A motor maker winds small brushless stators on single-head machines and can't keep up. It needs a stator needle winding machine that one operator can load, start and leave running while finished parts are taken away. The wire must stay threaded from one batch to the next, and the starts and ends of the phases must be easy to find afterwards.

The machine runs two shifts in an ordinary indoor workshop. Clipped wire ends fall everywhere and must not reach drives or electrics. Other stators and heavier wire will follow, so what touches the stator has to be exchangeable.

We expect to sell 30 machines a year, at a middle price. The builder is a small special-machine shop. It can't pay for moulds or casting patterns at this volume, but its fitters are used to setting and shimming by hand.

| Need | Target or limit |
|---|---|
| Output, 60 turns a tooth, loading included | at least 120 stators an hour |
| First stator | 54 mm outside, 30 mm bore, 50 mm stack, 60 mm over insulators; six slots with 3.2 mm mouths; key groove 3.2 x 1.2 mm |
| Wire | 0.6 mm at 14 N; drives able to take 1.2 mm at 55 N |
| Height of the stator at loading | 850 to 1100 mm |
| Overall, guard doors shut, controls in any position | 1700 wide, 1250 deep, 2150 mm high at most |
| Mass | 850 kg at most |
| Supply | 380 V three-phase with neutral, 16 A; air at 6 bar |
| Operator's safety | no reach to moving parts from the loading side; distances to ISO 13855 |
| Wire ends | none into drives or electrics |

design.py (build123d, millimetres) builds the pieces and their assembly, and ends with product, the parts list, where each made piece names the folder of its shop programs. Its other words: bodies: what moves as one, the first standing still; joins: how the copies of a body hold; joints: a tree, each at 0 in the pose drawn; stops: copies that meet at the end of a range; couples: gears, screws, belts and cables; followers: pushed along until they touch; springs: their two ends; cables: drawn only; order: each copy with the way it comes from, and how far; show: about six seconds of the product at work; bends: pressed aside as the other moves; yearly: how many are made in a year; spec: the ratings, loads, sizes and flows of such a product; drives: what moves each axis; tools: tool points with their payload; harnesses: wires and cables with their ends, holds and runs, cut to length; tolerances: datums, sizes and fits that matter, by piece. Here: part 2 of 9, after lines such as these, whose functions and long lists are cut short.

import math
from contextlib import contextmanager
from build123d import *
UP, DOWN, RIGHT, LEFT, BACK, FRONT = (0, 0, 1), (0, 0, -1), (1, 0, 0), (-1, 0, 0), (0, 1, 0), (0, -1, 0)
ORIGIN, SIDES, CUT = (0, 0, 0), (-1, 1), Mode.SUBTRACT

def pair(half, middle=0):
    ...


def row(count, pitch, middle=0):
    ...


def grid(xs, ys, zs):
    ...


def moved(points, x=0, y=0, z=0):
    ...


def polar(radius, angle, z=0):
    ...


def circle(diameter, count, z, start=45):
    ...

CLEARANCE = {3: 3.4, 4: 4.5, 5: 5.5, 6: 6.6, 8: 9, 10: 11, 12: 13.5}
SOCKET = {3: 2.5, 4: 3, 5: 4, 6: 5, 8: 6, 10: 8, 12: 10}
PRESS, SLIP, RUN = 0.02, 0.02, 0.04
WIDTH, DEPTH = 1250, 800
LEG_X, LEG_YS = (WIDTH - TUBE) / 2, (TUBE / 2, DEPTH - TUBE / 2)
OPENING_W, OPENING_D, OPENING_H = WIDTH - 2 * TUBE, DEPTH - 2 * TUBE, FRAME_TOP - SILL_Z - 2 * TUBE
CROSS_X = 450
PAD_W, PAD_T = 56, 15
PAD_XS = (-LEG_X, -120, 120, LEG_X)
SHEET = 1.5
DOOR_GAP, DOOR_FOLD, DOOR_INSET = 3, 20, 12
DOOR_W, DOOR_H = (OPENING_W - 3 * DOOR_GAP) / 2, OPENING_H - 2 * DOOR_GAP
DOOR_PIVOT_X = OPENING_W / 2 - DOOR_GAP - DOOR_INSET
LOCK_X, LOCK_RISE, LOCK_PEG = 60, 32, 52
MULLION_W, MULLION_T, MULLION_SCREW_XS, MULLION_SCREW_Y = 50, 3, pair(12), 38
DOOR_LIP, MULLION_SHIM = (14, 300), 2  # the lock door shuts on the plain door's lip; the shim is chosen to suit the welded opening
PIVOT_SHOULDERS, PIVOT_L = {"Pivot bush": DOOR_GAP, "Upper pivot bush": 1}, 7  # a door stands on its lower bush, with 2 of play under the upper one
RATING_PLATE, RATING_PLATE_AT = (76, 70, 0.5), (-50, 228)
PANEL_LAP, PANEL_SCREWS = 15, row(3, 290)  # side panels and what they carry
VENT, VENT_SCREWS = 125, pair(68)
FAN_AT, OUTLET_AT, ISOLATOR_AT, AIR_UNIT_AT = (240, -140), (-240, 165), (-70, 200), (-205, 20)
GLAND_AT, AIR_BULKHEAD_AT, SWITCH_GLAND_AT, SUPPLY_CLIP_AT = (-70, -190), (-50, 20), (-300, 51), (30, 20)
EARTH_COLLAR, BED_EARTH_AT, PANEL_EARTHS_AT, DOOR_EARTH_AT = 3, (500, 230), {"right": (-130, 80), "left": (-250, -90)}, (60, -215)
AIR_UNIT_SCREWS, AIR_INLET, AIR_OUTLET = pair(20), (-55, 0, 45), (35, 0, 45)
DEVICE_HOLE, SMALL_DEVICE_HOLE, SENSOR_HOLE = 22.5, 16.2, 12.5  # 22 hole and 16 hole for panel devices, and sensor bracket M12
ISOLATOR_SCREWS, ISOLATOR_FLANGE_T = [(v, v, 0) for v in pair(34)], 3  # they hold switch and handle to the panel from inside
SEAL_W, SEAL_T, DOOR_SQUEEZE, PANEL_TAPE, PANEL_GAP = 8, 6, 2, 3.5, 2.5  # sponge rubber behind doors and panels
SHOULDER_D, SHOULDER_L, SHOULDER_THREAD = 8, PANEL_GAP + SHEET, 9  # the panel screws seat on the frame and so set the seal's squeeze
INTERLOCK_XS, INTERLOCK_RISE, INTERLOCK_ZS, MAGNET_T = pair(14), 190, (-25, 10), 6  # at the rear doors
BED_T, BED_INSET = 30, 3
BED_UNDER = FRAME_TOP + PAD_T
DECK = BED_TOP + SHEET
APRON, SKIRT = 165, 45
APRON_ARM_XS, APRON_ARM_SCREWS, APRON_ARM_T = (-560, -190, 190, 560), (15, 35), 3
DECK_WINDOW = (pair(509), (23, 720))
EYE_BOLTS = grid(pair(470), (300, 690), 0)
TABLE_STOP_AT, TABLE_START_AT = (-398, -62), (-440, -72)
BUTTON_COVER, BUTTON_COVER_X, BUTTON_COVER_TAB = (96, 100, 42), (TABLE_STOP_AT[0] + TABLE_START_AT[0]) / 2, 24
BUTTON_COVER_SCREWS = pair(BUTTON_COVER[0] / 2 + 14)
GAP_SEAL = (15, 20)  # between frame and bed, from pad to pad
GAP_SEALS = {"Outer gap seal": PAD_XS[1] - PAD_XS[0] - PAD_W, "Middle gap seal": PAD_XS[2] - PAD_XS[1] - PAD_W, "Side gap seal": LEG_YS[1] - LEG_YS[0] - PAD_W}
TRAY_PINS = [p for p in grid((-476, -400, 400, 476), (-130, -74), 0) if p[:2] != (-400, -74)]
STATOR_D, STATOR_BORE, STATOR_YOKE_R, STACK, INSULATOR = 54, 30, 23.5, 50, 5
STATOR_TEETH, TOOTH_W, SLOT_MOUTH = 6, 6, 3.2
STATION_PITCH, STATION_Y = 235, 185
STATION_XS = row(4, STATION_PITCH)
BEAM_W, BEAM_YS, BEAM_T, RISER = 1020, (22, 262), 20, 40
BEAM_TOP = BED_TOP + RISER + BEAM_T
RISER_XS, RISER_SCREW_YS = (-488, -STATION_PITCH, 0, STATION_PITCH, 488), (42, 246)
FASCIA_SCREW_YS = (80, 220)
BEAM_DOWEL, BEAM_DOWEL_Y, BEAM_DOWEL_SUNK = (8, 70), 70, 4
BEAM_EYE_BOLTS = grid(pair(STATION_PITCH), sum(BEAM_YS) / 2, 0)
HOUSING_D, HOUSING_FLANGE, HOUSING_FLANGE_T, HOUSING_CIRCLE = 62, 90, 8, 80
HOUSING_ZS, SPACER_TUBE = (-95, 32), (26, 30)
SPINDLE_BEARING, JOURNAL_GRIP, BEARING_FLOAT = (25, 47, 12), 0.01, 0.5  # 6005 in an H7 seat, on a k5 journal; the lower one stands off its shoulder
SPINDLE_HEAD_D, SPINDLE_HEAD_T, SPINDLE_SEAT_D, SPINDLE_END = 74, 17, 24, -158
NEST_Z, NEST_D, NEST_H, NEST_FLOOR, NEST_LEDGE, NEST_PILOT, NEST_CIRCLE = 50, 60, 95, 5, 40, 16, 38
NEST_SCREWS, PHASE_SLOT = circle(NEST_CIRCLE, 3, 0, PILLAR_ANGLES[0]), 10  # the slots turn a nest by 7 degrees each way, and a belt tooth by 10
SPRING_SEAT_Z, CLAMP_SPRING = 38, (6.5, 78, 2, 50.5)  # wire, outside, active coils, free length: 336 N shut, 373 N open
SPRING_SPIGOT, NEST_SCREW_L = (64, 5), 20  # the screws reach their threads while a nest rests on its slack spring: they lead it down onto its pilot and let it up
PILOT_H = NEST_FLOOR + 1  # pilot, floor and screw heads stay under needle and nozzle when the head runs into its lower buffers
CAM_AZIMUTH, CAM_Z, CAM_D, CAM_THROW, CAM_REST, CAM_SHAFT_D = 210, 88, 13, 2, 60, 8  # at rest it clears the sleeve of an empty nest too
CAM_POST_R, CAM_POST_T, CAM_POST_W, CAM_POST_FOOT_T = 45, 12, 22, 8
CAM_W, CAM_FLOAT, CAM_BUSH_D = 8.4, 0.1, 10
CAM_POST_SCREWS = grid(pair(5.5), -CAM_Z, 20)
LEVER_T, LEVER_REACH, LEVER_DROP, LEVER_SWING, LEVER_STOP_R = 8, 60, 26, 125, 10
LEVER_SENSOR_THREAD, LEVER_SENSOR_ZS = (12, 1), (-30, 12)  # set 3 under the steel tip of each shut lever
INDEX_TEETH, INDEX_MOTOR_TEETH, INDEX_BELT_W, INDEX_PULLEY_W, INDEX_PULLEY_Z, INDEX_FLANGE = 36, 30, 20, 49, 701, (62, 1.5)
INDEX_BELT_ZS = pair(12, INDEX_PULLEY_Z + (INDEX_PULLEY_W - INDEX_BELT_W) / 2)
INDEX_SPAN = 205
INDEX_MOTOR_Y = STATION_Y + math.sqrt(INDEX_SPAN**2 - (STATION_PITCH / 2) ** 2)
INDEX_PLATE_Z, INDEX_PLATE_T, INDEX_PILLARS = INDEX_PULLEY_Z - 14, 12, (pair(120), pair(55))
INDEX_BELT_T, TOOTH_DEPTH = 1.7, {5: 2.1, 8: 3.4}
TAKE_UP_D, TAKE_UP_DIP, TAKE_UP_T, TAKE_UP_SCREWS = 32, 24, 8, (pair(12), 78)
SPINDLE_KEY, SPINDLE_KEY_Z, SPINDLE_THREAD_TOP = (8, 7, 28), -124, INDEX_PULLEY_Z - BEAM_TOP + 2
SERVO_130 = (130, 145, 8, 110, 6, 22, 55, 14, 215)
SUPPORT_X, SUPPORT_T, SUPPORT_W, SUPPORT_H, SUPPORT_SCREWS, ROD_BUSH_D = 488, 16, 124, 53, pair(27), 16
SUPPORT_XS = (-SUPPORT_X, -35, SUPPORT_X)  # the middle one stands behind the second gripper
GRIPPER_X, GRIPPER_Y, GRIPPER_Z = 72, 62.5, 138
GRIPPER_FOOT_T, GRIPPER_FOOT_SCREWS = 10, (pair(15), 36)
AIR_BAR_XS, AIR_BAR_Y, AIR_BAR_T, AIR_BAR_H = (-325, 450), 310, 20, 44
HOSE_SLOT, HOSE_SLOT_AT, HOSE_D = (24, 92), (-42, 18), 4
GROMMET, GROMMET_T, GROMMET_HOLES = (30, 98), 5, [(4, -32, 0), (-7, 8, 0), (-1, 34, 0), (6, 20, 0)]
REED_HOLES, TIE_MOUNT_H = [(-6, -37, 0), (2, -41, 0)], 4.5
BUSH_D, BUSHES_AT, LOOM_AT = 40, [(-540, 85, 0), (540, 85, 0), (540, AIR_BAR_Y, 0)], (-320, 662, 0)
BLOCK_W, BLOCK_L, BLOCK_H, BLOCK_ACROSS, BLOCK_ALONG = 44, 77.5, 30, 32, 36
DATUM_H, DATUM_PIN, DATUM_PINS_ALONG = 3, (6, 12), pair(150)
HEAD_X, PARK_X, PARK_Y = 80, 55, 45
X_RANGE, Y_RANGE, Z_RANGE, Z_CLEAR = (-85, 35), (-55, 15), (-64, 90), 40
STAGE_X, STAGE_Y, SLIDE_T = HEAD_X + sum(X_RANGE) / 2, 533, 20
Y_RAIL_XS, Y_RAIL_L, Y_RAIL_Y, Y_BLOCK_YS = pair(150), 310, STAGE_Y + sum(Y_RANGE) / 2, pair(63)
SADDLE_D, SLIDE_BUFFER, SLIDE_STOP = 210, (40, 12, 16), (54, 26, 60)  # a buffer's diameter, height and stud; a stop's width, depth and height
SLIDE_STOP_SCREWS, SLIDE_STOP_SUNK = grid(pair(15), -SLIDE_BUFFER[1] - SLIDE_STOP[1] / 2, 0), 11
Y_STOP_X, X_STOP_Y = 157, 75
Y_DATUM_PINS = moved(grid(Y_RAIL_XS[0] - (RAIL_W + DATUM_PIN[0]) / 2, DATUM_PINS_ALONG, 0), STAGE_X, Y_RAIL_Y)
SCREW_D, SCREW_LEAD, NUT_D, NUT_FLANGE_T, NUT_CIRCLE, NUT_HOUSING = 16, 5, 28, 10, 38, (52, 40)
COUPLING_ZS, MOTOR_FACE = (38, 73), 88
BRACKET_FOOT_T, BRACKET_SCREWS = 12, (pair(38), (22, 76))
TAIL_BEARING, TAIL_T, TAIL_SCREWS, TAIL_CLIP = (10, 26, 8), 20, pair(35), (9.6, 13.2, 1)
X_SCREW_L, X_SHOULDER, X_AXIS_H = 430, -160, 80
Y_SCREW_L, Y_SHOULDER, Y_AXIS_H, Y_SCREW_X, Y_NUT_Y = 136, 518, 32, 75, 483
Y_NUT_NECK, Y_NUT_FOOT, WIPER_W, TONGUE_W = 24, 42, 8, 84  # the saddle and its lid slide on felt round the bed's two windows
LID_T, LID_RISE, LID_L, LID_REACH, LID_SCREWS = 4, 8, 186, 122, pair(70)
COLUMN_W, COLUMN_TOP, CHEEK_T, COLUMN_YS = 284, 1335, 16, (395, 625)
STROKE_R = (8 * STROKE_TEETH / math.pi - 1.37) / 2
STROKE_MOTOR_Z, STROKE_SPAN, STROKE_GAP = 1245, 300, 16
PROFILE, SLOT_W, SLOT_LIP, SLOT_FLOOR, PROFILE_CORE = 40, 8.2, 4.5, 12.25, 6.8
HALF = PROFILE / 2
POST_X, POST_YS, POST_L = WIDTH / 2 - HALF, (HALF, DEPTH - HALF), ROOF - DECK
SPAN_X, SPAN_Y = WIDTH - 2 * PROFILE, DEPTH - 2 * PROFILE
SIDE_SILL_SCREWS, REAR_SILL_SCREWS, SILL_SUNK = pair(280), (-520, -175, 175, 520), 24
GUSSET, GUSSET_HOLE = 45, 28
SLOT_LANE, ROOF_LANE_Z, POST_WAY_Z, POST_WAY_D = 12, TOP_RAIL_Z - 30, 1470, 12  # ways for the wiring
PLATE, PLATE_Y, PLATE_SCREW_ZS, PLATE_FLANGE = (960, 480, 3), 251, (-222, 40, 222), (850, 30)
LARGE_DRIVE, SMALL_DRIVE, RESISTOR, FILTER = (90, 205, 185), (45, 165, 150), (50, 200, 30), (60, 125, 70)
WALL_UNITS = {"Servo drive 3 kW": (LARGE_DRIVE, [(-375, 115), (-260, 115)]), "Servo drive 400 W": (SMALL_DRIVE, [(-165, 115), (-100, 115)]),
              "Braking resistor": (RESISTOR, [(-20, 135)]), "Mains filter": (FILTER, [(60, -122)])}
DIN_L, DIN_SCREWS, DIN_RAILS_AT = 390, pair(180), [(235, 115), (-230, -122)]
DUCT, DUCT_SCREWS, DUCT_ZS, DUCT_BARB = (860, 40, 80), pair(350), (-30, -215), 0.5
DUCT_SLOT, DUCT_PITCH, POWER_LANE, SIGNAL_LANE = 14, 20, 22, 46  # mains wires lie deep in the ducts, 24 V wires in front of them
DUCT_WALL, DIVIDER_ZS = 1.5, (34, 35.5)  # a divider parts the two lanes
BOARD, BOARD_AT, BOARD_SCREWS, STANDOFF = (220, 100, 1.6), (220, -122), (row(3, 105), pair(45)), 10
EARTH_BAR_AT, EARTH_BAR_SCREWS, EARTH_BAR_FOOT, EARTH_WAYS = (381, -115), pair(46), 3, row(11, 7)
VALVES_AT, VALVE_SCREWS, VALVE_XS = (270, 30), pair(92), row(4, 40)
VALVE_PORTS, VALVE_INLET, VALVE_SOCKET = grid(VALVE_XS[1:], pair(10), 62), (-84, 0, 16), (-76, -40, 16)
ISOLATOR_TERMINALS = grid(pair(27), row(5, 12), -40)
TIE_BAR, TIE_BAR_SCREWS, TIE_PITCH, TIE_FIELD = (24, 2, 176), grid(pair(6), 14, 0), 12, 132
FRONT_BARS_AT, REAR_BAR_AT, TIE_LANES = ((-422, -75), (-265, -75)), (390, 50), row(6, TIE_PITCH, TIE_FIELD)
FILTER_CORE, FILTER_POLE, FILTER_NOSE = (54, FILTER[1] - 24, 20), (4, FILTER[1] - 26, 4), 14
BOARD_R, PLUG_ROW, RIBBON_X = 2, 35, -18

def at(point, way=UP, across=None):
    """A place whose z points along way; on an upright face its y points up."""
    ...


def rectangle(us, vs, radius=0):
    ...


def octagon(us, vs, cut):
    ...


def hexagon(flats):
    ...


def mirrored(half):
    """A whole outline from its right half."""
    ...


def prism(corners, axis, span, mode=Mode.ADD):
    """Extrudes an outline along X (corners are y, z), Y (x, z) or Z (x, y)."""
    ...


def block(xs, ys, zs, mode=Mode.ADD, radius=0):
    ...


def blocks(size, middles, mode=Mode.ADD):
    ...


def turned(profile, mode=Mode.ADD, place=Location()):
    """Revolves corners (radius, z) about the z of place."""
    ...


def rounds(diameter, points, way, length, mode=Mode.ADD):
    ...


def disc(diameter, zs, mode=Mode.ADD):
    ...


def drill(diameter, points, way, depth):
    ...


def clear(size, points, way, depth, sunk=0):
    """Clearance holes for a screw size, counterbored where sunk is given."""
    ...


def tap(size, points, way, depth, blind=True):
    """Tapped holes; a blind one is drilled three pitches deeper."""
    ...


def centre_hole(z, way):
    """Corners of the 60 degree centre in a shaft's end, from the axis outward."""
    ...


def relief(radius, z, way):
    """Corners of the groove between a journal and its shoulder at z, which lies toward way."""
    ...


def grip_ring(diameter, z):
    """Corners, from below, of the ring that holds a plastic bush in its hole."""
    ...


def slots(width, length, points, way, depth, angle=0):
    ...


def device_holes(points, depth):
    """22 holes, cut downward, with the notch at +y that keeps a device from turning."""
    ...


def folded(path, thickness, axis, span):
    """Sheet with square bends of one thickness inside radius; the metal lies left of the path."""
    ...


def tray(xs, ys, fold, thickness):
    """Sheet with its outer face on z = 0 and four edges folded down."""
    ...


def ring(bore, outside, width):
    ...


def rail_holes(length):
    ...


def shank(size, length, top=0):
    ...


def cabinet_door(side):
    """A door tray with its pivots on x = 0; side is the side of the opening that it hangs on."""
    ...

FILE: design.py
def make_lock_door():
    with BuildPart() as piece:
        cabinet_door(1)
        block(pair(SHEET, DOOR_INSET - DOOR_W), pair(DOOR_LIP[1] / 2 + 5), (-DOOR_FOLD, SHEET + 0.3 - DOOR_FOLD), CUT)
        drill(DEVICE_HOLE, [(LOCK_X - DOOR_PIVOT_X, LOCK_RISE, 0)], DOWN, SHEET)
        drill(12.5, [(LOCK_X - DOOR_PIVOT_X, LOCK_RISE - LOCK_PEG, 0)], DOWN, SHEET)
    return piece.part


def make_pivot_bush(shoulder):
    with BuildPart() as piece:
        turned([(3.1, 0), (7, 0), (7, shoulder), (4.5, shoulder), (4.5, PIVOT_L), (3.1, PIVOT_L)])
    return piece.part


def make_mullion():
    half, toe = OPENING_H / 2, DOOR_FOLD - MULLION_SCREW_Y - 10
    with BuildPart() as piece:
        folded([(half - MULLION_SHIM, toe), (half - MULLION_SHIM, 0), (-half, 0), (-half, toe)], MULLION_T, "X", pair(MULLION_W / 2))
        clear(6, grid(MULLION_SCREW_XS, -half, DOOR_FOLD - MULLION_SCREW_Y), BACK, OPENING_H)
        drill(SENSOR_HOLE, grid(INTERLOCK_XS, INTERLOCK_RISE, 0), DOWN, MULLION_T)
    return piece.part


def make_door_seal():
    """Lies round one door's half of the opening, from the mullion out along +x"""
    with BuildPart() as piece:
        block((MULLION_W / 2, OPENING_W / 2), pair(OPENING_H / 2), (-SEAL_T, 0))
        block((0, OPENING_W / 2 - SEAL_W), pair(OPENING_H / 2 - SEAL_W), (-SEAL_T, 0), CUT)
    return piece.part


def make_panel_seal():
    wide, high = OPENING_D / 2 + PANEL_LAP - 1, OPENING_H / 2 + 2 * PANEL_LAP - 1
    with BuildPart() as piece:
        block(pair(wide), pair(high), (0, PANEL_TAPE), radius=5)
        block(pair(wide - SEAL_W), pair(high - SEAL_W), (0, PANEL_TAPE), CUT)
    return piece.part


def make_sensor(zs):
    """Sensor M12; its collar bears on z = 0 and its nose faces +z"""
    tail, nose = zs
    with BuildPart() as piece:
        turned([(0, tail), (5, tail), (6, tail + 1), (6, nose, 1), (0, nose)])
        prism(hexagon(15), "Z", (0, 4))
    return piece.part


def make_door_magnet():
    with BuildPart() as piece:
        turned([(0, 0), (7, 0), (7, MAGNET_T, 1), (0, MAGNET_T)])
    return piece.part


def make_mullion_shim():
    with BuildPart() as piece:
        block(pair(MULLION_W / 2), pair(10), (0, MULLION_SHIM), radius=2)
        clear(6, grid(MULLION_SCREW_XS, 0, 0), UP, MULLION_SHIM)
    return piece.part


def make_lock_body():
    with BuildPart() as piece:
        block(pair(13.5), (-69, 15), (0, 4), radius=5)
        block(pair(10), (-42, 11), (3, 4), CUT, 4)
        disc(22, (0.1 - DOOR_FOLD - MULLION_T, 0))
        rounds(12, [(0, -LOCK_PEG, -6)], UP, 12)
        block(pair(0.8), pair(4, -LOCK_PEG), (3, 6), CUT)
        disc(10.1, (-DOOR_FOLD - MULLION_T, 4), CUT)
    return piece.part


def make_lock_handle():
    depth = DOOR_FOLD + MULLION_T
    with BuildPart() as piece:
        block(pair(8.5), (-41, 10), (4.1, 9), radius=4)
        disc(10, (-depth, 4.1))
        block(pair(3.5), pair(3.5), (-depth - 3, -depth))
        disc(4, (-depth - 3, -depth + 7), CUT)
    return piece.part


def make_lock_cam():
    with BuildPart() as piece:
        block((-48, 9), pair(9), (-3, 0), radius=5)
        for side in SIDES:  # ramps that draw the door on to its seal
            prism([(side * 2, 0), (side * 9, 0), (side * 9, -DOOR_SQUEEZE - 0.4)], "X", (-48, -14), CUT)
        block(pair(3.5), pair(3.5), (-3, 0), CUT)
    return piece.part


def make_rating_plate():
    with BuildPart() as piece:
        block(pair(RATING_PLATE[0] / 2), pair(RATING_PLATE[1] / 2), (0, RATING_PLATE[2]), radius=3)
    return piece.part


PANEL_HOLES = grid(PANEL_SCREWS, pair(OPENING_H / 2 + PANEL_LAP), 0)


def side_panel(vent_at):
    block(pair(OPENING_D / 2 + PANEL_LAP), pair(OPENING_H / 2 + 2 * PANEL_LAP), (-SHEET, 0), radius=6)
    clear(SHOULDER_D, PANEL_HOLES, DOWN, SHEET)
    block(pair(VENT / 2, vent_at[0]), pair(VENT / 2, vent_at[1]), (-SHEET, 0), CUT, 2)
    clear(4, moved(grid(VENT_SCREWS, VENT_SCREWS, 0), *vent_at), DOWN, SHEET)


def make_left_panel():
    with BuildPart() as piece:
        side_panel(FAN_AT)
    return piece.part


def make_right_panel():
    with BuildPart() as piece:
        side_panel(OUTLET_AT)
        drill(DEVICE_HOLE, [(*ISOLATOR_AT, 0)], DOWN, SHEET)
        clear(4, moved(ISOLATOR_SCREWS, *ISOLATOR_AT), DOWN, SHEET)
        drill(25.5, [(*GLAND_AT, 0)], DOWN, SHEET)
        drill(SMALL_DEVICE_HOLE, [(*AIR_BULKHEAD_AT, 0)], DOWN, SHEET)
        drill(SENSOR_HOLE, [(*SWITCH_GLAND_AT, 0)], DOWN, SHEET)
        clear(4, [(*SUPPLY_CLIP_AT, 0), *moved(grid(AIR_UNIT_SCREWS, 0, 0), *AIR_UNIT_AT)], DOWN, SHEET)
    return piece.part


def louvred_filter():
    block(pair(75), pair(75), (0, 10), radius=5)
    block(pair(VENT / 2 - 0.5), pair(VENT / 2 - 0.5), (-15, 0), radius=3)
    blocks((112, 6, 25), grid(0, row(9, 13), -2.5), CUT)
    drill(4, grid(VENT_SCREWS, VENT_SCREWS, 0), UP, 8)


def make_outlet_filter():
    with BuildPart() as piece:
        louvred_filter()
    return piece.part


def make_filter_fan():
    with BuildPart() as piece:
        louvred_filter()
        block(pair(60), pair(60), (-53, -15), radius=6)
        turned(rectangle((24, 57), (-53, -15)), CUT)
    return piece.part


def make_isolator_handle():  # its threads are blind, so nothing undoes it from outside
    with BuildPart() as piece:
        block(pair(44), pair(44), (0, 8), radius=5)
        disc(62, (8, 16))
        block(pair(6), pair(34), (16, 34), radius=4)
        disc(22, (-12, 0))
        drill(4, ISOLATOR_SCREWS, UP, 6.5)
    return piece.part


def make_isolator():
    with BuildPart() as piece:
        block(pair(40), pair(40), (-ISOLATOR_FLANGE_T, 0), radius=5)
        clear(4, ISOLATOR_SCREWS, DOWN, ISOLATOR_FLANGE_T)
        block(pair(24), pair(24), (-12, 0), radius=3)
        block(pair(27), pair(35), (-70, -12), radius=3)
        disc(22, (-11, 0), CUT)
        drill(6, grid(pair(19), row(5, 12), -70), UP, 8)
        blocks((2, 6, 6), ISOLATOR_TERMINALS, CUT)
    return piece.part


def make_cable_gland(bore):
    with BuildPart() as piece:
        turned([(0, -10), (12.5, -10), (12.5, 0), (14, 0), (14, 28, 5), (0, 28)])
        for zs in ((0, 5), (9, 21)):
            prism(hexagon(30), "Z", zs)
        disc(bore, (-10, 28), CUT)
    return piece.part


def make_small_gland(size, bore):
    with BuildPart() as piece:
        turned([(0, -8), (size / 2, -8), (size / 2, 0), (size / 2 + 1, 0), (size / 2 + 1, 20, 4), (0, 20)])
        for zs in ((0, 4), (7, 15)):
            prism(hexagon(size + 3), "Z", zs)
        disc(bore, (-8, 20), CUT)
    return piece.part


def make_tie_mount():
    with BuildPart() as piece:
        block(pair(9.5), pair(9.5), (0, 1.5), radius=2)
        block(pair(4), pair(4), (1.5, TIE_MOUNT_H))
        block(pair(2), pair(4), (1.5, 3.2), CUT)
    return piece.part


def make_post_grommet():
    with BuildPart() as piece:
        turned([(3.5, -SLOT_LIP), (POST_WAY_D / 2, -SLOT_LIP), *grip_ring(POST_WAY_D, -2), (POST_WAY_D / 2, 0), (8, 0), (8, 2), (5.5, 8), (3.5, 8)])
    return piece.part


def make_post_bush():  # lines the hole that the pendant's cable passes
    radius, long = POST_WAY_D / 2, PROFILE - SLOT_LIP
    with BuildPart() as piece:
        turned([(radius - 1, 0), (radius, 0), *grip_ring(POST_WAY_D, SLOT_FLOOR + 3), (radius, long), (radius - 1, long)])
    return piece.part


def make_earth_stud():
    """The lug lies between its collar and its nut"""
    with BuildPart() as piece:
        disc(5, (0, 12))
        disc(11, (0, EARTH_COLLAR))
        prism(hexagon(8), "Z", (EARTH_COLLAR + 1, EARTH_COLLAR + 5))
    return piece.part


def make_earth_screw(size):
    with BuildPart() as piece:
        turned([*shank(size, 8), (size, 0), (size, 1), (0, 1)])
        prism(hexagon(size + 3), "Z", (1, 1 + 0.7 * size))
    return piece.part


def make_air_bulkhead():  # push-in 8 at both ends
    with BuildPart() as piece:
        disc(16, (-22, 14))
        prism(hexagon(19), "Z", (0, 6))
        disc(8, (-22, 14), CUT)
    return piece.part


def make_air_unit():
    """Dump valve, filter and regulator with gauge; the G1/4 inlet faces -x."""
    axis = at((10, 0, 45), BACK)
    with BuildPart() as piece:
        block(pair(30), pair(15), (0, 22))
        block((AIR_INLET[0], AIR_OUTLET[0]), pair(20), (22, 68), radius=4)
        turned([(0, -115), (5, -115), (5, -102), (19, -98, 8), (19, -20), (17, -20), (17, 38), (15, 38), (15, 66, 3), (0, 66)], place=axis)
        rounds(24, [(-36, 20, 45)], BACK, 22)
        rounds(38, [(10, 0, 68)], UP, 18)
        drill(13.16, [AIR_INLET], RIGHT, 13)
        drill(13.16, [AIR_OUTLET], LEFT, 13)
        drill(7, [AIR_INLET], RIGHT, AIR_OUTLET[0] - AIR_INLET[0])
        drill(4, grid(AIR_UNIT_SCREWS, 0, 0), UP, 10)
    return piece.part


def make_air_fitting():
    """G1/4 male with a push-in 8."""
    with BuildPart() as piece:
        turned([(0, -8), (6.58, -8), (6.58, 0), (7, 0), (7, 20), (0, 20)])
        prism(hexagon(17), "Z", (0, 8))
        disc(6, (-8, 4), CUT)
        disc(8, (4, 20), CUT)
    return piece.part


# ---------------------------------------------------------------- Bed and table

SILL_HOLES = grid(pair(POST_X), [DEPTH / 2 + y for y in SIDE_SILL_SCREWS], 0) + grid(REAR_SILL_SCREWS, POST_YS[1], 0)
GUSSET_HOLES = grid(pair(SPAN_X / 2 - GUSSET_HOLE), HALF, 0)
Y_TAIL_HOLES = moved(grid(TAIL_SCREWS, -Y_SCREW_L - TAIL_T / 2, -BED_T), Y_SCREW_X, Y_SHOULDER)
Y_STOPS = [Pos(Y_STOP_X, STAGE_Y + side * SADDLE_D / 2 + end) * Rot(0, 0, 90 + 90 * side) for side, end in zip(SIDES, Y_RANGE)]  # on the bed
X_STOPS = [Pos(HEAD_X - STAGE_X + side * COLUMN_W / 2 + end, X_STOP_Y) * Rot(0, 0, 90 * side) for side, end in zip(SIDES, X_RANGE)]  # on the saddle
Y_STOP_HOLES, X_STOP_HOLES = [[tuple((spot * Pos(p)).position) for spot in stops for p in SLIDE_STOP_SCREWS] for stops in (Y_STOPS, X_STOPS)]
BED_OUTLINE, SPINDLE_WAY_D, GLAND_THREAD = rectangle(pair(WIDTH / 2 - BED_INSET), (BED_INSET, DEPTH - BED_INSET), 3), HOUSING_D + 4, (25, 1.5)
Y_NUT_WAY = (pair(NUT_HOUSING[0] / 2 + 5, Y_SCREW_X), (Y_NUT_Y - Y_NUT_NECK + Y_RANGE[0] - 5, Y_NUT_Y + Y_RANGE[1] + 5))
X_CABLE_WAY = (pair(32, X_SHOULDER - MOTOR_FACE - 77), (STAGE_Y + Y_RANGE[0] - 17, STAGE_Y + Y_RANGE[1] + 17))
Y_NUT_WINDOW, X_CABLE_WINDOW = rectangle(*Y_NUT_WAY, 9), rectangle(*X_CABLE_WAY, 15)
WIPERS = {"Saddle wiper": (Y_NUT_WAY[0], (Y_NUT_WAY[1][0], Y_NUT_WAY[1][1] + Y_NUT_FOOT), BLOCK_H), "Lid wiper": (*X_CABLE_WAY, LID_RISE)}


def make_bed_plate():
    with BuildPart() as piece:
        prism(BED_OUTLINE, "Z", (-BED_T, 0))
        drill(SPINDLE_WAY_D, grid(STATION_XS, STATION_Y, 0), DOWN, BED_T)
        for window in (Y_NUT_WINDOW, X_CABLE_WINDOW):
            prism(window, "Z", (-BED_T, 0), CUT)
        clear(10, grid(PAD_XS, LEG_YS, 0), DOWN, BED_T, 12)
        tap(10, grid(RISER_XS, RISER_SCREW_YS, 0) + Y_STOP_HOLES, DOWN, BED_T, False)
        tap(12, EYE_BOLTS, DOWN, 21)  # blind, so that no wire ends fall through
        tap(GLAND_THREAD[0], [LOOM_AT], DOWN, BED_T, False)
        drill(BUSH_D, BUSHES_AT, DOWN, BED_T)
        tap(5, moved(grid(Y_RAIL_XS, rail_holes(Y_RAIL_L), 0), STAGE_X, Y_RAIL_Y), DOWN, 13)
        tap(5, moved(AIR_BAR_HOLES, y=AIR_BAR_Y), DOWN, 13)
        tap(6, GUSSET_HOLES + SILL_HOLES, DOWN, 14)
        tap(6, moved(grid(*BRACKET_SCREWS, -BED_T), Y_SCREW_X, Y_SHOULDER) + Y_TAIL_HOLES, UP, 12)
        tap(5, [(*BED_EARTH_AT, -BED_T)], UP, 10)
        tap(8, moved(grid(*INDEX_PILLARS, -BED_T), y=INDEX_MOTOR_Y), UP, 18)
        tap(6, [p for place in TAKE_UPS_AT for p in moved(grid(*TAKE_UP_SCREWS, -BED_T), *place)], UP, 14)
        drill(BEAM_DOWEL[0] - PRESS, BEAM_DOWELS, DOWN, BED_T)
        drill(DATUM_PIN[0] - PRESS, Y_DATUM_PINS, DOWN, BED_T)
        tap(6, [(x + dx, BED_INSET, -BED_T / 2) for x in APRON_ARM_XS for dx in APRON_ARM_SCREWS], BACK, 12)
        tap(6, moved(grid(BUTTON_COVER_SCREWS, BED_INSET, -BED_T / 2), BUTTON_COVER_X), BACK, 12)
    return piece.part


def make_apron_arm():
    with BuildPart() as piece:
        folded([(45, 0), (0, 0), (0, 5 - APRON)], APRON_ARM_T, "Z", pair(BED_T / 2))
        clear(6, grid(APRON_ARM_SCREWS, 0, 0), FRONT, APRON_ARM_T)
    return piece.part


def make_gap_seal(name):
    with BuildPart() as piece:
        block(pair(GAP_SEALS[name] / 2), pair(GAP_SEAL[0] / 2), (0, GAP_SEAL[1]))
        if name == "Outer gap seal":  # pierced for the wires of the table's buttons
            drill(5, [(BUTTON_COVER_X - sum(PAD_XS[:2]) / 2, -GAP_SEAL[0] / 2, PAD_T / 2)], BACK, GAP_SEAL[0])
    return piece.part


def make_button_cover():
    """Shuts in the contacts under the apron; its origin lies on the bed's edge, between its screws"""
    (wide, deep, high), top, gap = BUTTON_COVER, BED_T / 2 - 1, 2 * SHEET
    half, floor, tip = wide / 2, top - high, wide / 2 + BUTTON_COVER_TAB
    with BuildPart() as piece:
        folded([(-half, top), (-half, floor), (half, floor), (half, top)], SHEET, "Y", (gap - deep, -gap - 1))
        folded([(-deep, top), (-deep, floor), (-gap - 1, floor)], SHEET, "X", pair(half - gap))
        for path in ([(-tip, -SHEET), (-half, -SHEET), (-half, -deep / 2)], [(half, -deep / 2), (half, -SHEET), (tip, -SHEET)]):
            folded(path, SHEET, "Z", pair(top))
        clear(6, grid(BUTTON_COVER_SCREWS, 0, 0), FRONT, SHEET)
    return piece.part


def make_table_cover():
    with BuildPart() as piece:
        tray(pair(WIDTH / 2), (-APRON, DEPTH), SKIRT, SHEET)
        block(*DECK_WINDOW, (-SHEET, 0), CUT, 1)
        clear(6, SILL_HOLES + GUSSET_HOLES, DOWN, SHEET)
        clear(4, TRAY_PINS, DOWN, SHEET)
        drill(BUSH_D + 1, BUSHES_AT, DOWN, SHEET)
        device_holes([(*TABLE_STOP_AT, 0), (*TABLE_START_AT, 0)], SHEET)
    return piece.part


def make_tray_pin():
    with BuildPart() as piece:
        turned([(0, 0), (4, 0), (4, 16), (2.5, 18), (0, 18)])
        tap(4, [ORIGIN], UP, 8)
    return piece.part


def make_stator():
    """A bare stack with its end insulators; one slot faces -y, and a groove at +y keys it."""
    teeth = [Rot(0, 0, 360 * k / STATOR_TEETH) for k in range(STATOR_TEETH)]
    top, bore = STACK + 2 * INSULATOR, STATOR_BORE / 2
    with BuildPart() as piece:
        turned([(STATOR_YOKE_R, 0), (24.8, 0), (24.8, INSULATOR), (STATOR_D / 2, INSULATOR), (STATOR_D / 2, top - INSULATOR), (24.8, top - INSULATOR), (24.8, top), (STATOR_YOKE_R, top)])
        turned(rectangle((bore, bore + 2), (1, top - 1)))
        blocks((8, TOOTH_W, STACK + 2), [turn * Pos(20, 0, top / 2) for turn in teeth])
        blocks((SLOT_MOUTH, 5, top), [turn * Pos(0, -bore - 1, top / 2) for turn in teeth], CUT)
        block(pair(1.6), (STATOR_D / 2 - 1.2, STATOR_D / 2), (0, top), CUT)
    return piece.part


def make_stator_winding():
    with BuildPart() as piece:
        with PolarLocations(20, STATOR_TEETH):
            Box(4.6, 13, 5, align=(Align.CENTER, Align.CENTER, Align.MIN))
        fillet(piece.edges().group_by(Axis.Z)[-1], 2)
        turned(rectangle((19, 21.5), (0.5, 2.5)))
    return piece.part


# ---------------------------------------------------------------- Electrics in the cabinet


def unit_screws(size):
    return grid(0, pair(size[1] / 2 - 6), 0)


def make_mounting_plate():
    """Its long edges are folded back between the uprights, which lifts its first mode to twice the rate of the strokes."""
    (long, deep), edge = PLATE_FLANGE, PLATE[1] / 2 + 3 * PLATE[2]
    holes = [p for size, places in WALL_UNITS.values() for place in places for p in moved(unit_screws(size), *place)]
    holes += [p for place in DIN_RAILS_AT for p in moved(grid(DIN_SCREWS, 0, 0), *place)] + grid(DUCT_SCREWS, DUCT_ZS, 0)
    holes += moved(grid(EARTH_BAR_SCREWS, 0, 0), *EARTH_BAR_AT) + moved(grid(VALVE_SCREWS, 0, 0), *VALVES_AT)
    holes += [p for place in (*FRONT_BARS_AT, REAR_BAR_AT) for p in moved(TIE_BAR_SCREWS, *place)]
    with BuildPart() as piece:
        block(pair(PLATE[0] / 2), pair(PLATE[1] / 2), (-PLATE[2], 0), radius=5)
        for path in ([(edge, -deep), (edge, 0), (0, 0)], [(0, 0), (-edge, 0), (-edge, -deep)]):
            folded(path, PLATE[2], "X", pair(long / 2))
        clear(6, grid(pair(CROSS_X), PLATE_SCREW_ZS, 0), DOWN, PLATE[2])
        tap(4, holes, DOWN, PLATE[2], False)
        tap(3, moved(grid(*BOARD_SCREWS, 0), *BOARD_AT), DOWN, PLATE[2], False)
    return piece.part


def wall_unit(size):
    wide, high, deep = size
    block(pair(wide / 2), pair(high / 2), (0, 3))
    block(pair(wide / 2), pair(high / 2 - 12), (3, deep), radius=2)
    clear(4, unit_screws(size), UP, 3)


def drive_sockets(size):
    """The mouths of the motor socket and the feedback socket, on the underside."""
    return [(x, 12 - size[1] / 2, size[2] - inset) for x, inset in ((11, 25), (-11, 65))]


def bus_sockets(size):
    return grid(pair(11), size[1] / 2 - 12, 100)


def unit_terminals(size, count, side):
    return grid(row(count, 10), side * (size[1] / 2 - 12), POWER_LANE)


MOTOR_TERMINALS = moved(grid(0, 0, row(4, 10)) + grid(20, 0, row(2, 10)), *drive_sockets(LARGE_DRIVE)[0])  # phases and earth; the brake's two stand apart


def make_servo_drive(size):
    """A 400 V drive has screw terminals for its power, a 230 V drive has plugs."""
    (wide, high, deep), (output, feedback) = size, drive_sockets(size)
    with BuildPart() as piece:
        wall_unit(size)
        blocks((wide - 14, 14, 2), [(0, high / 2 - 28, deep)], CUT)
        blocks((3, high, 16), grid(row(int(wide // 9), 8), 0, 65), CUT)
        blocks((15, 2, 15), bus_sockets(size), CUT)
        blocks((32, 2, 16), grid(0, 12 - high / 2, SIGNAL_LANE), CUT)
        blocks((15, 2, 15), [feedback], CUT)
        if size is LARGE_DRIVE:
            blocks((6, 2, 6), unit_terminals(size, 6, -1) + MOTOR_TERMINALS, CUT)
        else:
            blocks((32, 2, 16), unit_terminals(size, 1, -1), CUT)
            blocks((16, 2, 22), [output], CUT)
    return piece.part


def make_braking_resistor():
    with BuildPart() as piece:
        wall_unit(RESISTOR)
        blocks((3, RESISTOR[1], 6), grid(row(5, 8), 0, RESISTOR[2]), CUT)
    return piece.part


def make_mains_filter():
    wide, high, deep = FILTER
    with BuildPart() as piece:
        block(pair(wide / 2), pair(high / 2), (0, 3))
        block(pair(wide / 2), pair(FILTER_CORE[1] / 2 - FILTER_NOSE), (3, deep), radius=2)
        blocks(FILTER_CORE, [(0, 0, POWER_LANE)], CUT)
        clear(4, unit_screws(FILTER), UP, 3)
    return piece.part


def make_filter_terminals():
    """The filter's potted core with five screw terminals at each end."""
    with BuildPart() as piece:
        blocks(FILTER_CORE, [(0, 0, POWER_LANE)])
        blocks(FILTER_POLE, unit_terminals(FILTER, 5, 0), CUT)
        for side in SIDES:
            mouths = unit_terminals(FILTER, 5, side)
            blocks((6, 2, 6), mouths, CUT)
            drill(5, moved(mouths, y=-side * FILTER_NOSE / 2, z=FILTER_CORE[2] / 2), DOWN, 4)
    return piece.part


def make_filter_conductor():
    with BuildPart() as piece:
        blocks(FILTER_POLE, [ORIGIN])
    return piece.part


def make_tie_bar():  # cables and hoses are tied to the bridges between its slots
    wide, thick, long = TIE_BAR
    with BuildPart() as piece:
        folded([(-thick / 2, long), (-thick / 2, 0), (22, 0)], thick, "X", pair(wide / 2))
        clear(4, TIE_BAR_SCREWS, UP, thick)
        blocks((10, thick, 4), grid(0, 0, row(len(TIE_LANES) + 1, TIE_PITCH, TIE_FIELD)), CUT)
    return piece.part


def make_din_rail():  # DIN rail 35 x 7.5
    with BuildPart() as piece:
        prism(mirrored([(13.5, 0), (13.5, 6.5), (17.5, 6.5), (17.5, 7.5), (12.5, 7.5), (12.5, 1)]), "X", pair(DIN_L / 2))
        clear(4, grid(DIN_SCREWS, 0, 0), UP, 1)
    return piece.part


def rail_terminals(size, side, lanes):
    wide, high, _, poles = size
    return grid(row(poles, wide / poles), side * high / 2, lanes)


def make_rail_unit(wide, high, deep, poles):
    """A device that clips on a DIN rail; z = 0 is the mounting plate."""
    shoulder = deep - 14
    with BuildPart() as piece:
        prism(mirrored([(high / 2, 4), (high / 2, shoulder), (high / 2 - 16, shoulder), (high / 2 - 16, deep)]), "X", pair(wide / 2))
        prism(mirrored([(16.9, 4), (16.9, 6.5), (17.5, 6.5), (17.5, 7.5)]), "X", pair(wide / 2), CUT)
        drill(4, grid(row(poles, wide / poles), pair(high / 2 - 8), shoulder), DOWN, 6)
        for side in SIDES:
            blocks((4, 1, 5), rail_terminals((wide, high, deep, poles), side, (POWER_LANE, SIGNAL_LANE)), CUT)
    return piece.part


def make_wiring_duct():
    (long, wide, deep), (low, high), inside = DUCT, DIVIDER_ZS, DUCT[1] / 2 - DUCT_WALL
    with BuildPart() as piece:
        groove = [(wide / 2, deep - 5), (wide / 2 - DUCT_BARB, deep - 5), (wide / 2 - DUCT_BARB, deep - 3), (wide / 2, deep - 3)]
        ledge = [(inside, high + 3), (inside - DUCT_BARB, high), (inside, high), (inside, low), (inside - 1.5, low), (inside, low - 2)]
        prism(mirrored([(wide / 2, 0), *groove, (wide / 2, deep), (inside, deep), *ledge, (inside, 2)]), "X", pair(long / 2))
        blocks((DUCT_SLOT, wide, deep), grid(row(long // DUCT_PITCH, DUCT_PITCH), 0, deep / 2 + 10), CUT)
        slots(CLEARANCE[4], 9, grid(DUCT_SCREWS, 0, 0), UP, 2)
    return piece.part


def make_duct_divider():  # snaps on to the duct's ledges, over the mains wires
    with BuildPart() as piece:
        block(pair(DUCT[0] / 2), pair(DUCT[1] / 2 - DUCT_WALL), DIVIDER_ZS)
    return piece.part


def make_duct_lid():
    long, wide, deep = DUCT
    with BuildPart() as piece:
        barb = [(wide / 2, deep - 3), (wide / 2 - DUCT_BARB, deep - 3), (wide / 2 - DUCT_BARB, deep - 3.5), (wide / 2, deep - 5)]
        prism(mirrored([(wide / 2, deep), *barb, (wide / 2 + 1.2, deep - 5), (wide / 2 + 1.2, deep + 1.5)]), "X", pair(long / 2))
    return piece.part


def make_earth_bar():
    with BuildPart() as piece:
        prism(mirrored([(38, POWER_LANE - 5), (38, 0), (51, 0), (51, EARTH_BAR_FOOT), (41, EARTH_BAR_FOOT), (41, POWER_LANE + 6)]), "Y", pair(5))
        drill(4.5, grid(EARTH_WAYS, -5, POWER_LANE), BACK, 10)
        rounds(5.5, grid(EARTH_WAYS, 0, POWER_LANE + 6), UP, 3)
        clear(4, grid(EARTH_BAR_SCREWS, 0, 0), UP, EARTH_BAR_FOOT)
    return piece.part


def make_board_spacer():
    with BuildPart() as piece:
        prism(hexagon(5.5), "Z", (0, STANDOFF))
        disc(3, (-5, 0))
        disc(3, (STANDOFF - 7, STANDOFF), CUT)
    return piece.part


def make_interface_board():
    with BuildPart() as piece:
        block(pair(BOARD[0] / 2), pair(BOARD[1] / 2), (0, BOARD[2]), radius=BOARD_R)
        drill(3.2, grid(*BOARD_SCREWS, 0), UP, BOARD[2])
    return piece.part


def make_valve_manifold():
    """A soft-start dump valve and three 5/3 valves (cut, lift, hooks). Without current, those of lift and hooks vent both their lines. That of the cutters shuts,
    so that the grippers keep the wire while the curtain is broken; the bleed valve under it, open without current, vents them at an emergency stop and when power or air is locked off.
    Regulators under the other two give the idle strokes 2 bar: a gripper comes down with 70 N, and the hooks go toward the nests with 140 N."""
    _, cut, *regulated = VALVE_XS
    with BuildPart() as piece:
        block(pair(100), pair(25), (0, 3))
        block(pair(-VALVE_INLET[0]), pair(30), (3, 28))
        blocks((22, 70, 34), grid(VALVE_XS, 0, 45))
        blocks((22, 36, 28), grid(VALVE_XS, -53, 45))
        rounds(12, [VALVE_SOCKET], BACK, 10)
        block(pair(11, cut), (35, 80), (28, 50), radius=2)  # bleed valve
        for x in regulated:
            block(pair(11, x), (35, 55), (28, 50), radius=2)
            turned([(0, 0), (6, 0), (6, 8), (9, 8), (9, 24, 2), (0, 24)], place=at((x, 55, 39), BACK))
        for exhaust, way in [*[(p, RIGHT) for p in grid(-VALVE_INLET[0], pair(19), VALVE_INLET[2])], ((cut, 80, 39), BACK)]:  # silencers
            turned([(0, 0), (7, 0), (7, 5), (6, 5), (4, 24, 1), (0, 24)], place=at(exhaust, way))
        drill(4, VALVE_PORTS, DOWN, 14)
        drill(8, [VALVE_INLET], RIGHT, 160)
        clear(4, grid(VALVE_SCREWS, 0, 0), UP, 3)
    return piece.part


# ---------------------------------------------------------------- Motors, pulleys and belts


def servo_sockets(servo):
    """The mouths of the power socket and the encoder socket."""
    return grid(0, 0.6 * servo[0] + 6, (-0.65 * servo[8], -0.89 * servo[8]))


def make_servo_case(servo):
    """The flange's seat is z = 0 and the shaft points to +z; the sockets stand on +y."""
    flange, hole_circle, screw, spigot, spigot_h, shaft, _, flange_t, length = servo
    half, cap = pair(flange / 2), 0.2 * length
    with BuildPart() as piece:
        block(half, half, (-flange_t, 0), radius=flange / 15)
        prism(octagon(half, half, 0.27 * flange + 3), "Z", (cap - length, -flange_t))
        turned([(0, -length), (0.42 * flange, -length, 4), (0.42 * flange, cap - length), (0, cap - length)])
        rounds(0.14 * flange + 6, servo_sockets(servo), FRONT, flange / 2)
        disc(spigot, (0, spigot_h))
        clear(screw, circle(hole_circle, 4, 0), DOWN, flange_t)
        disc(shaft + 0.1, (-40, spigot_h), CUT)
    return piece.part


def make_servo_shaft(servo, key=None):
    """key: its width and how far it stands out of the shaft."""
    shaft, length = servo[5:7]
    with BuildPart() as piece:
        turned([(0, -39.9), (shaft / 2, -39.9), (shaft / 2, length - 1), (shaft / 2 - 1, length), (0, length)])
        if key:
            prism(rectangle(pair(key[0] / 2), (0.35 * length, length - 6), key[0] / 2 - 0.1), "X", (0, shaft / 2 + key[1]))
    return piece.part


def pulley_radius(pitch, teeth):
    return (pitch * teeth / math.pi - {5: 1.14, 8: 1.37}[pitch]) / 2


def toothed_rim(pitch, teeth, width):
    radius, groove, deep = pulley_radius(pitch, teeth), 0.64 * pitch, TOOTH_DEPTH[pitch]
    with BuildSketch() as sketch:
        Circle(radius)
        with PolarLocations(radius - deep + groove / 2, teeth):
            Circle(groove / 2, mode=CUT)
    extrude(sketch.sketch, width)


def flanges(count, width, diameter, thick):
    rounds(diameter, grid(0, 0, row(count, (width - thick) / (count - 1), (width - thick) / 2)), UP, thick)


def keyed_bore(bore, key, deep, zs):
    disc(bore, zs, CUT)
    block((0, bore / 2 + deep), pair(key / 2), zs, CUT)


def belt_runs(wheels, grow=0):
    """The ends and the outward normal of each straight run, anticlockwise round wheels (x, y, radius); a roller on the belt's back has a negative radius."""
    runs = []
    for (x0, y0, r0), (x1, y1, r1) in zip(wheels, wheels[1:] + wheels[:1]):
        normal = Vector(polar(1, math.degrees(math.atan2(y1 - y0, x1 - x0) - math.acos((r0 - r1) / math.hypot(x1 - x0, y1 - y0)))))
        runs.append((Vector(x0, y0) + normal * (r0 + grow), Vector(x1, y1) + normal * (r1 + grow), normal))
    return runs

def make_belt(wheels, pitch, width, back, clamped=False):
    with BuildPart() as piece:
        with BuildSketch():
            for grow, mode in ((back, Mode.ADD), (0, CUT)):
                runs = belt_runs(wheels, grow)
                with BuildLine():
                    for (start, end, _), (onward, _, _) in zip(runs, runs[1:] + runs[:1]):
                        Line(start, end)
                        TangentArc(end, onward, tangent=end - start)
                make_face(mode=mode)
            for start, end, normal in runs[clamped:]:
                middle, along, count = (start + end) / 2 - normal * (TOOTH_DEPTH[pitch] - 1) / 2, (end - start).normalized(), int((end - start).length // pitch) - 5
                with Locations(*[Plane(middle + along * step, along, UP) for step in row(count, pitch)]):
                    Trapezoid(0.7 * pitch, TOOTH_DEPTH[pitch] + 1, 75)
        extrude(amount=width, dir=UP)
    return piece.part


# ---------------------------------------------------------------- Stations

CAM_FRAME = at(polar(CAM_POST_R, CAM_AZIMUTH, CAM_Z), polar(1, CAM_AZIMUTH))
CAM_POST_HOLES = [tuple((CAM_FRAME * Pos(p)).position) for p in CAM_POST_SCREWS]
LEVER_FRAME = CAM_FRAME * Pos(0, 0, CAM_POST_T + 2 * CAM_FLOAT)
LEVER_SENSOR_AT = tuple((LEVER_FRAME * Pos(LEVER_REACH, -CAM_Z, LEVER_T / 2)).position)
INDEX_R, INDEX_MOTOR_R = pulley_radius(5, INDEX_TEETH), pulley_radius(5, INDEX_MOTOR_TEETH)
TAKE_UP_R = TAKE_UP_D / 2 + INDEX_BELT_T
TAKE_UP_Y = INDEX_R + TAKE_UP_R - TAKE_UP_DIP
TAKE_UPS_AT = [(x, STATION_Y + TAKE_UP_Y) for x in pair(STATION_PITCH)]
INDEX_WHEELS = [(0, 0, INDEX_MOTOR_R), (INDEX_SPAN, 0, INDEX_R)]
LINK_WHEELS = [(0, 0, INDEX_R), (STATION_PITCH, 0, INDEX_R), (STATION_PITCH / 2, TAKE_UP_Y, -TAKE_UP_R)]
STROKE_WHEELS = [(0, 0, STROKE_R), (STROKE_SPAN, 0, STROKE_R)]
BEAM_OUTLINE, BEAM_DOWELS = rectangle(pair(BEAM_W / 2), BEAM_YS, 3), grid(pair(RISER_XS[-1]), BEAM_DOWEL_Y, 0)
HOSE_SLOTS = moved(grid(STATION_XS, GRIPPER_Y, 0), GRIPPER_X + HOSE_SLOT_AT[0], HOSE_SLOT_AT[1])


def at_stations(points):
    return [p for x in STATION_XS for p in moved(points, x, STATION_Y)]


def make_riser_bar():
    with BuildPart() as piece:
        block(pair(RISER / 2), (2, BEAM_YS[1] - BEAM_YS[0]), (0, RISER))
        clear(10, moved(grid(0, RISER_SCREW_YS, 0), y=-BEAM_YS[0]), UP, RISER)
        clear(BEAM_DOWEL[0], [(0, BEAM_DOWEL_Y - BEAM_YS[0], 0)], UP, RISER)
    return piece.part


def make_station_plate():
    with BuildPart() as piece:
        prism(BEAM_OUTLINE, "Z", (-BEAM_T, 0))
        drill(HOUSING_D, at_stations([ORIGIN]), DOWN, BEAM_T)
        clear(10, grid(RISER_XS, RISER_SCREW_YS, 0), DOWN, BEAM_T, 11)
        tap(5, at_stations(circle(HOUSING_CIRCLE, 3, 0, 0) + CAM_POST_HOLES), DOWN, 12)
        tap(6, at_stations(moved(grid(*GRIPPER_FOOT_SCREWS, 0), GRIPPER_X, GRIPPER_Y - STATION_Y)), DOWN, 12)
        tap(6, moved(grid(SUPPORT_XS, SUPPORT_SCREWS, 0), y=STATION_Y), DOWN, 12)
        tap(10, BEAM_EYE_BOLTS, DOWN, BEAM_T, False)
        tap(LEVER_SENSOR_THREAD[0], at_stations([LEVER_SENSOR_AT]), DOWN, BEAM_T, False)
        drill(BEAM_DOWEL[0], BEAM_DOWELS, DOWN, BEAM_T)
        slots(*HOSE_SLOT, HOSE_SLOTS, DOWN, BEAM_T, 90)
        slots(*GROMMET, HOSE_SLOTS, DOWN, GROMMET_T, 90)
        for side in SIDES:
            tap(4, grid(side * BEAM_W / 2, FASCIA_SCREW_YS, -BEAM_T / 2), (-side, 0, 0), 8)
    return piece.part


def make_hose_grommet():  # holds a gripper's four hoses and keeps wire ends out of the bed
    with BuildPart() as piece:
        with BuildSketch():
            SlotOverall(GROMMET[1] - 0.4, GROMMET[0] - 0.4, rotation=90)
        extrude(amount=GROMMET_T)
        drill(HOSE_D, GROMMET_HOLES, UP, GROMMET_T)
        drill(4, REED_HOLES, UP, GROMMET_T)
        slots(0.6, 9, REED_HOLES, UP, GROMMET_T, 90)  # a reed switch is pushed through
    return piece.part


def make_beam_fascia():
    x, back = BEAM_W / 2 + SHEET, BEAM_YS[1] - BEAM_YS[0]
    with BuildPart() as piece:
        folded([(-x, back), (-x, -SHEET), (x, -SHEET), (x, back)], SHEET, "Z", (DECK + 1 - BEAM_TOP, 0))
        clear(4, moved(grid(-x, FASCIA_SCREW_YS, -BEAM_T / 2), y=-BEAM_YS[0]), RIGHT, 2 * x)
    return piece.part


def make_spindle_housing():  # housing seat 6005 at each end
    (low, high), body, seat, wide = HOUSING_ZS, (HOUSING_D - RUN) / 2, SPINDLE_BEARING[1] / 2, SPINDLE_BEARING[2]
    rim, neck, shoulder = HOUSING_FLANGE / 2, 29, 21
    with BuildPart() as piece:
        turned([(seat + 0.5, low), (body - 1, low), (body, low + 2), *relief(body, 0, 1), (rim - 0.5, 0), (rim, 0.5), (rim, HOUSING_FLANGE_T - 0.5), (rim - 0.5, HOUSING_FLANGE_T),
                (neck, HOUSING_FLANGE_T, 2), (neck, high - 1), (neck - 1, high), (seat + 0.5, high), (seat, high - 1), (seat, high - wide), (shoulder, high - wide),
                (shoulder, low + wide + BEARING_FLOAT), (seat, low + wide + BEARING_FLOAT), (seat, low + 1)])
        clear(5, circle(HOUSING_CIRCLE, 3, 0, 0), UP, HOUSING_FLANGE_T)
    return piece.part


def make_bearing_spacer():  # takes the nut's pull between the inner rings, so that the balls don't
    return ring(*SPACER_TUBE, HOUSING_ZS[1] - HOUSING_ZS[0] - 2 * SPINDLE_BEARING[2])


SPINDLE_WAIST = (HOUSING_ZS[0] + SPINDLE_BEARING[2] + 4, HOUSING_ZS[1] - SPINDLE_BEARING[2] - 4)


def make_spindle():  # KM 4 thread, keyed shaft 24 and two shaft seats 6005
    (low, high), journal, seat = HOUSING_ZS, (SPINDLE_BEARING[0] + JOURNAL_GRIP) / 2, (SPINDLE_SEAT_D - SLIP) / 2
    thread_top, under, pilot, waist = SPINDLE_THREAD_TOP, NEST_Z - SPINDLE_HEAD_T, (NEST_PILOT - SLIP) / 2, 12.25
    (wide, high_key, long), spigot, tip = SPINDLE_KEY, SPRING_SPIGOT[0] / 2, NEST_Z + PILOT_H
    with BuildPart() as piece:
        turned([*centre_hole(SPINDLE_END, 1), (9, SPINDLE_END), (10, SPINDLE_END + 1), (10, thread_top - 2), (9.2, thread_top - 2), (9.2, thread_top),
                (seat - 0.5, thread_top), (seat, thread_top + 1), (seat, low + 0.5), (journal, low + 1.5),
                (journal, SPINDLE_WAIST[0]), (waist, SPINDLE_WAIST[0] + 2), (waist, SPINDLE_WAIST[1] - 2), (journal, SPINDLE_WAIST[1]), *relief(journal, high, 1),
                (15, high), (15, under, 1), (SPINDLE_HEAD_D / 2, under), (SPINDLE_HEAD_D / 2, SPRING_SEAT_Z), (spigot, SPRING_SEAT_Z, 0.5), (spigot, SPRING_SEAT_Z + SPRING_SPIGOT[1]),
                (NEST_D / 2 - 0.5, NEST_Z), *relief(pilot, NEST_Z, -1)[::-1], (pilot, tip - 1), (pilot - 0.5, tip), *centre_hole(tip, -1)[::-1]])
        slots(wide - PRESS, long, [(SPINDLE_SEAT_D / 2, 0, SPINDLE_KEY_Z)], LEFT, high_key - 3, 90)
        tap(5, moved(NEST_SCREWS, z=NEST_Z), DOWN, SPINDLE_HEAD_T, False)
    return piece.part


def make_spindle_key():
    with BuildPart() as piece:
        with BuildSketch():
            SlotOverall(SPINDLE_KEY[2], SPINDLE_KEY[0], rotation=90)
        extrude(amount=SPINDLE_KEY[1])
    return piece.part


def make_spindle_pulley():
    top = BEAM_TOP + HOUSING_ZS[0] - INDEX_PULLEY_Z
    with BuildPart() as piece:
        toothed_rim(5, INDEX_TEETH, INDEX_PULLEY_W)
        flanges(3, INDEX_PULLEY_W, *INDEX_FLANGE)
        disc(32, (INDEX_PULLEY_W, top))
        keyed_bore(SPINDLE_SEAT_D, SPINDLE_KEY[0], 3.3, (0, top))
    return piece.part


def make_spindle_nut():  # KM nut 4
    with BuildPart() as piece:
        turned(rectangle((10, 16), (-6, 0)))
        with PolarLocations(16, 4):
            Box(4, 4, 12, mode=CUT)
    return piece.part


def make_index_motor_pulley():  # without flanges, it rises into the loops of both belts
    with BuildPart() as piece:
        toothed_rim(5, INDEX_MOTOR_TEETH, INDEX_PULLEY_W)
        keyed_bore(SERVO_130[5], 6, 2.8, (0, INDEX_PULLEY_W))
        drill(5, [(0, 0, INDEX_PULLEY_W / 2)], BACK, 30)
    return piece.part


def make_index_motor_plate():  # servo 130 input; the slots tension both belts
    with BuildPart() as piece:
        block(pair(135), pair(70), (0, INDEX_PLATE_T), radius=8)
        disc(SERVO_130[3] + RUN, (0, INDEX_PLATE_T), CUT)
        tap(8, circle(SERVO_130[1], 4, 0), UP, INDEX_PLATE_T, False)
        slots(CLEARANCE[8], 19, grid(*INDEX_PILLARS, 0), UP, INDEX_PLATE_T, 90)
    return piece.part


def make_motor_pillar():
    return ring(CLEARANCE[8], 25, BED_UNDER - INDEX_PLATE_Z - INDEX_PLATE_T)


def make_take_up_slide():  # carries the roller that tensions a link belt
    with BuildPart() as piece:
        prism(mirrored([(13, -13, 6), (24, 45, 20), (24, TAKE_UP_SCREWS[1] + 22, 5)]), "Z", (0, TAKE_UP_T))
        tap(8, [ORIGIN], UP, TAKE_UP_T, False)
        slots(CLEARANCE[6], 24, grid(*TAKE_UP_SCREWS, 0), UP, TAKE_UP_T, 90)
    return piece.part


TAKE_UP_ZS = [z - BED_UNDER + TAKE_UP_T for z in (INDEX_BELT_ZS[0] - 2, INDEX_BELT_ZS[1] + INDEX_BELT_W + 2)]


def make_take_up_stud():
    low, high = TAKE_UP_ZS
    with BuildPart() as piece:
        turned([(0, low - 4), (9, low - 4), (9, low - 0.1), (6, low - 0.1), (6, high + 0.1), (9, high + 0.1), (9, 0), (4, 0), (4, TAKE_UP_T - 0.5), (0, TAKE_UP_T - 0.5)])
        prism(hexagon(SOCKET[6]), "Z", (low - 4, low), CUT)
    return piece.part
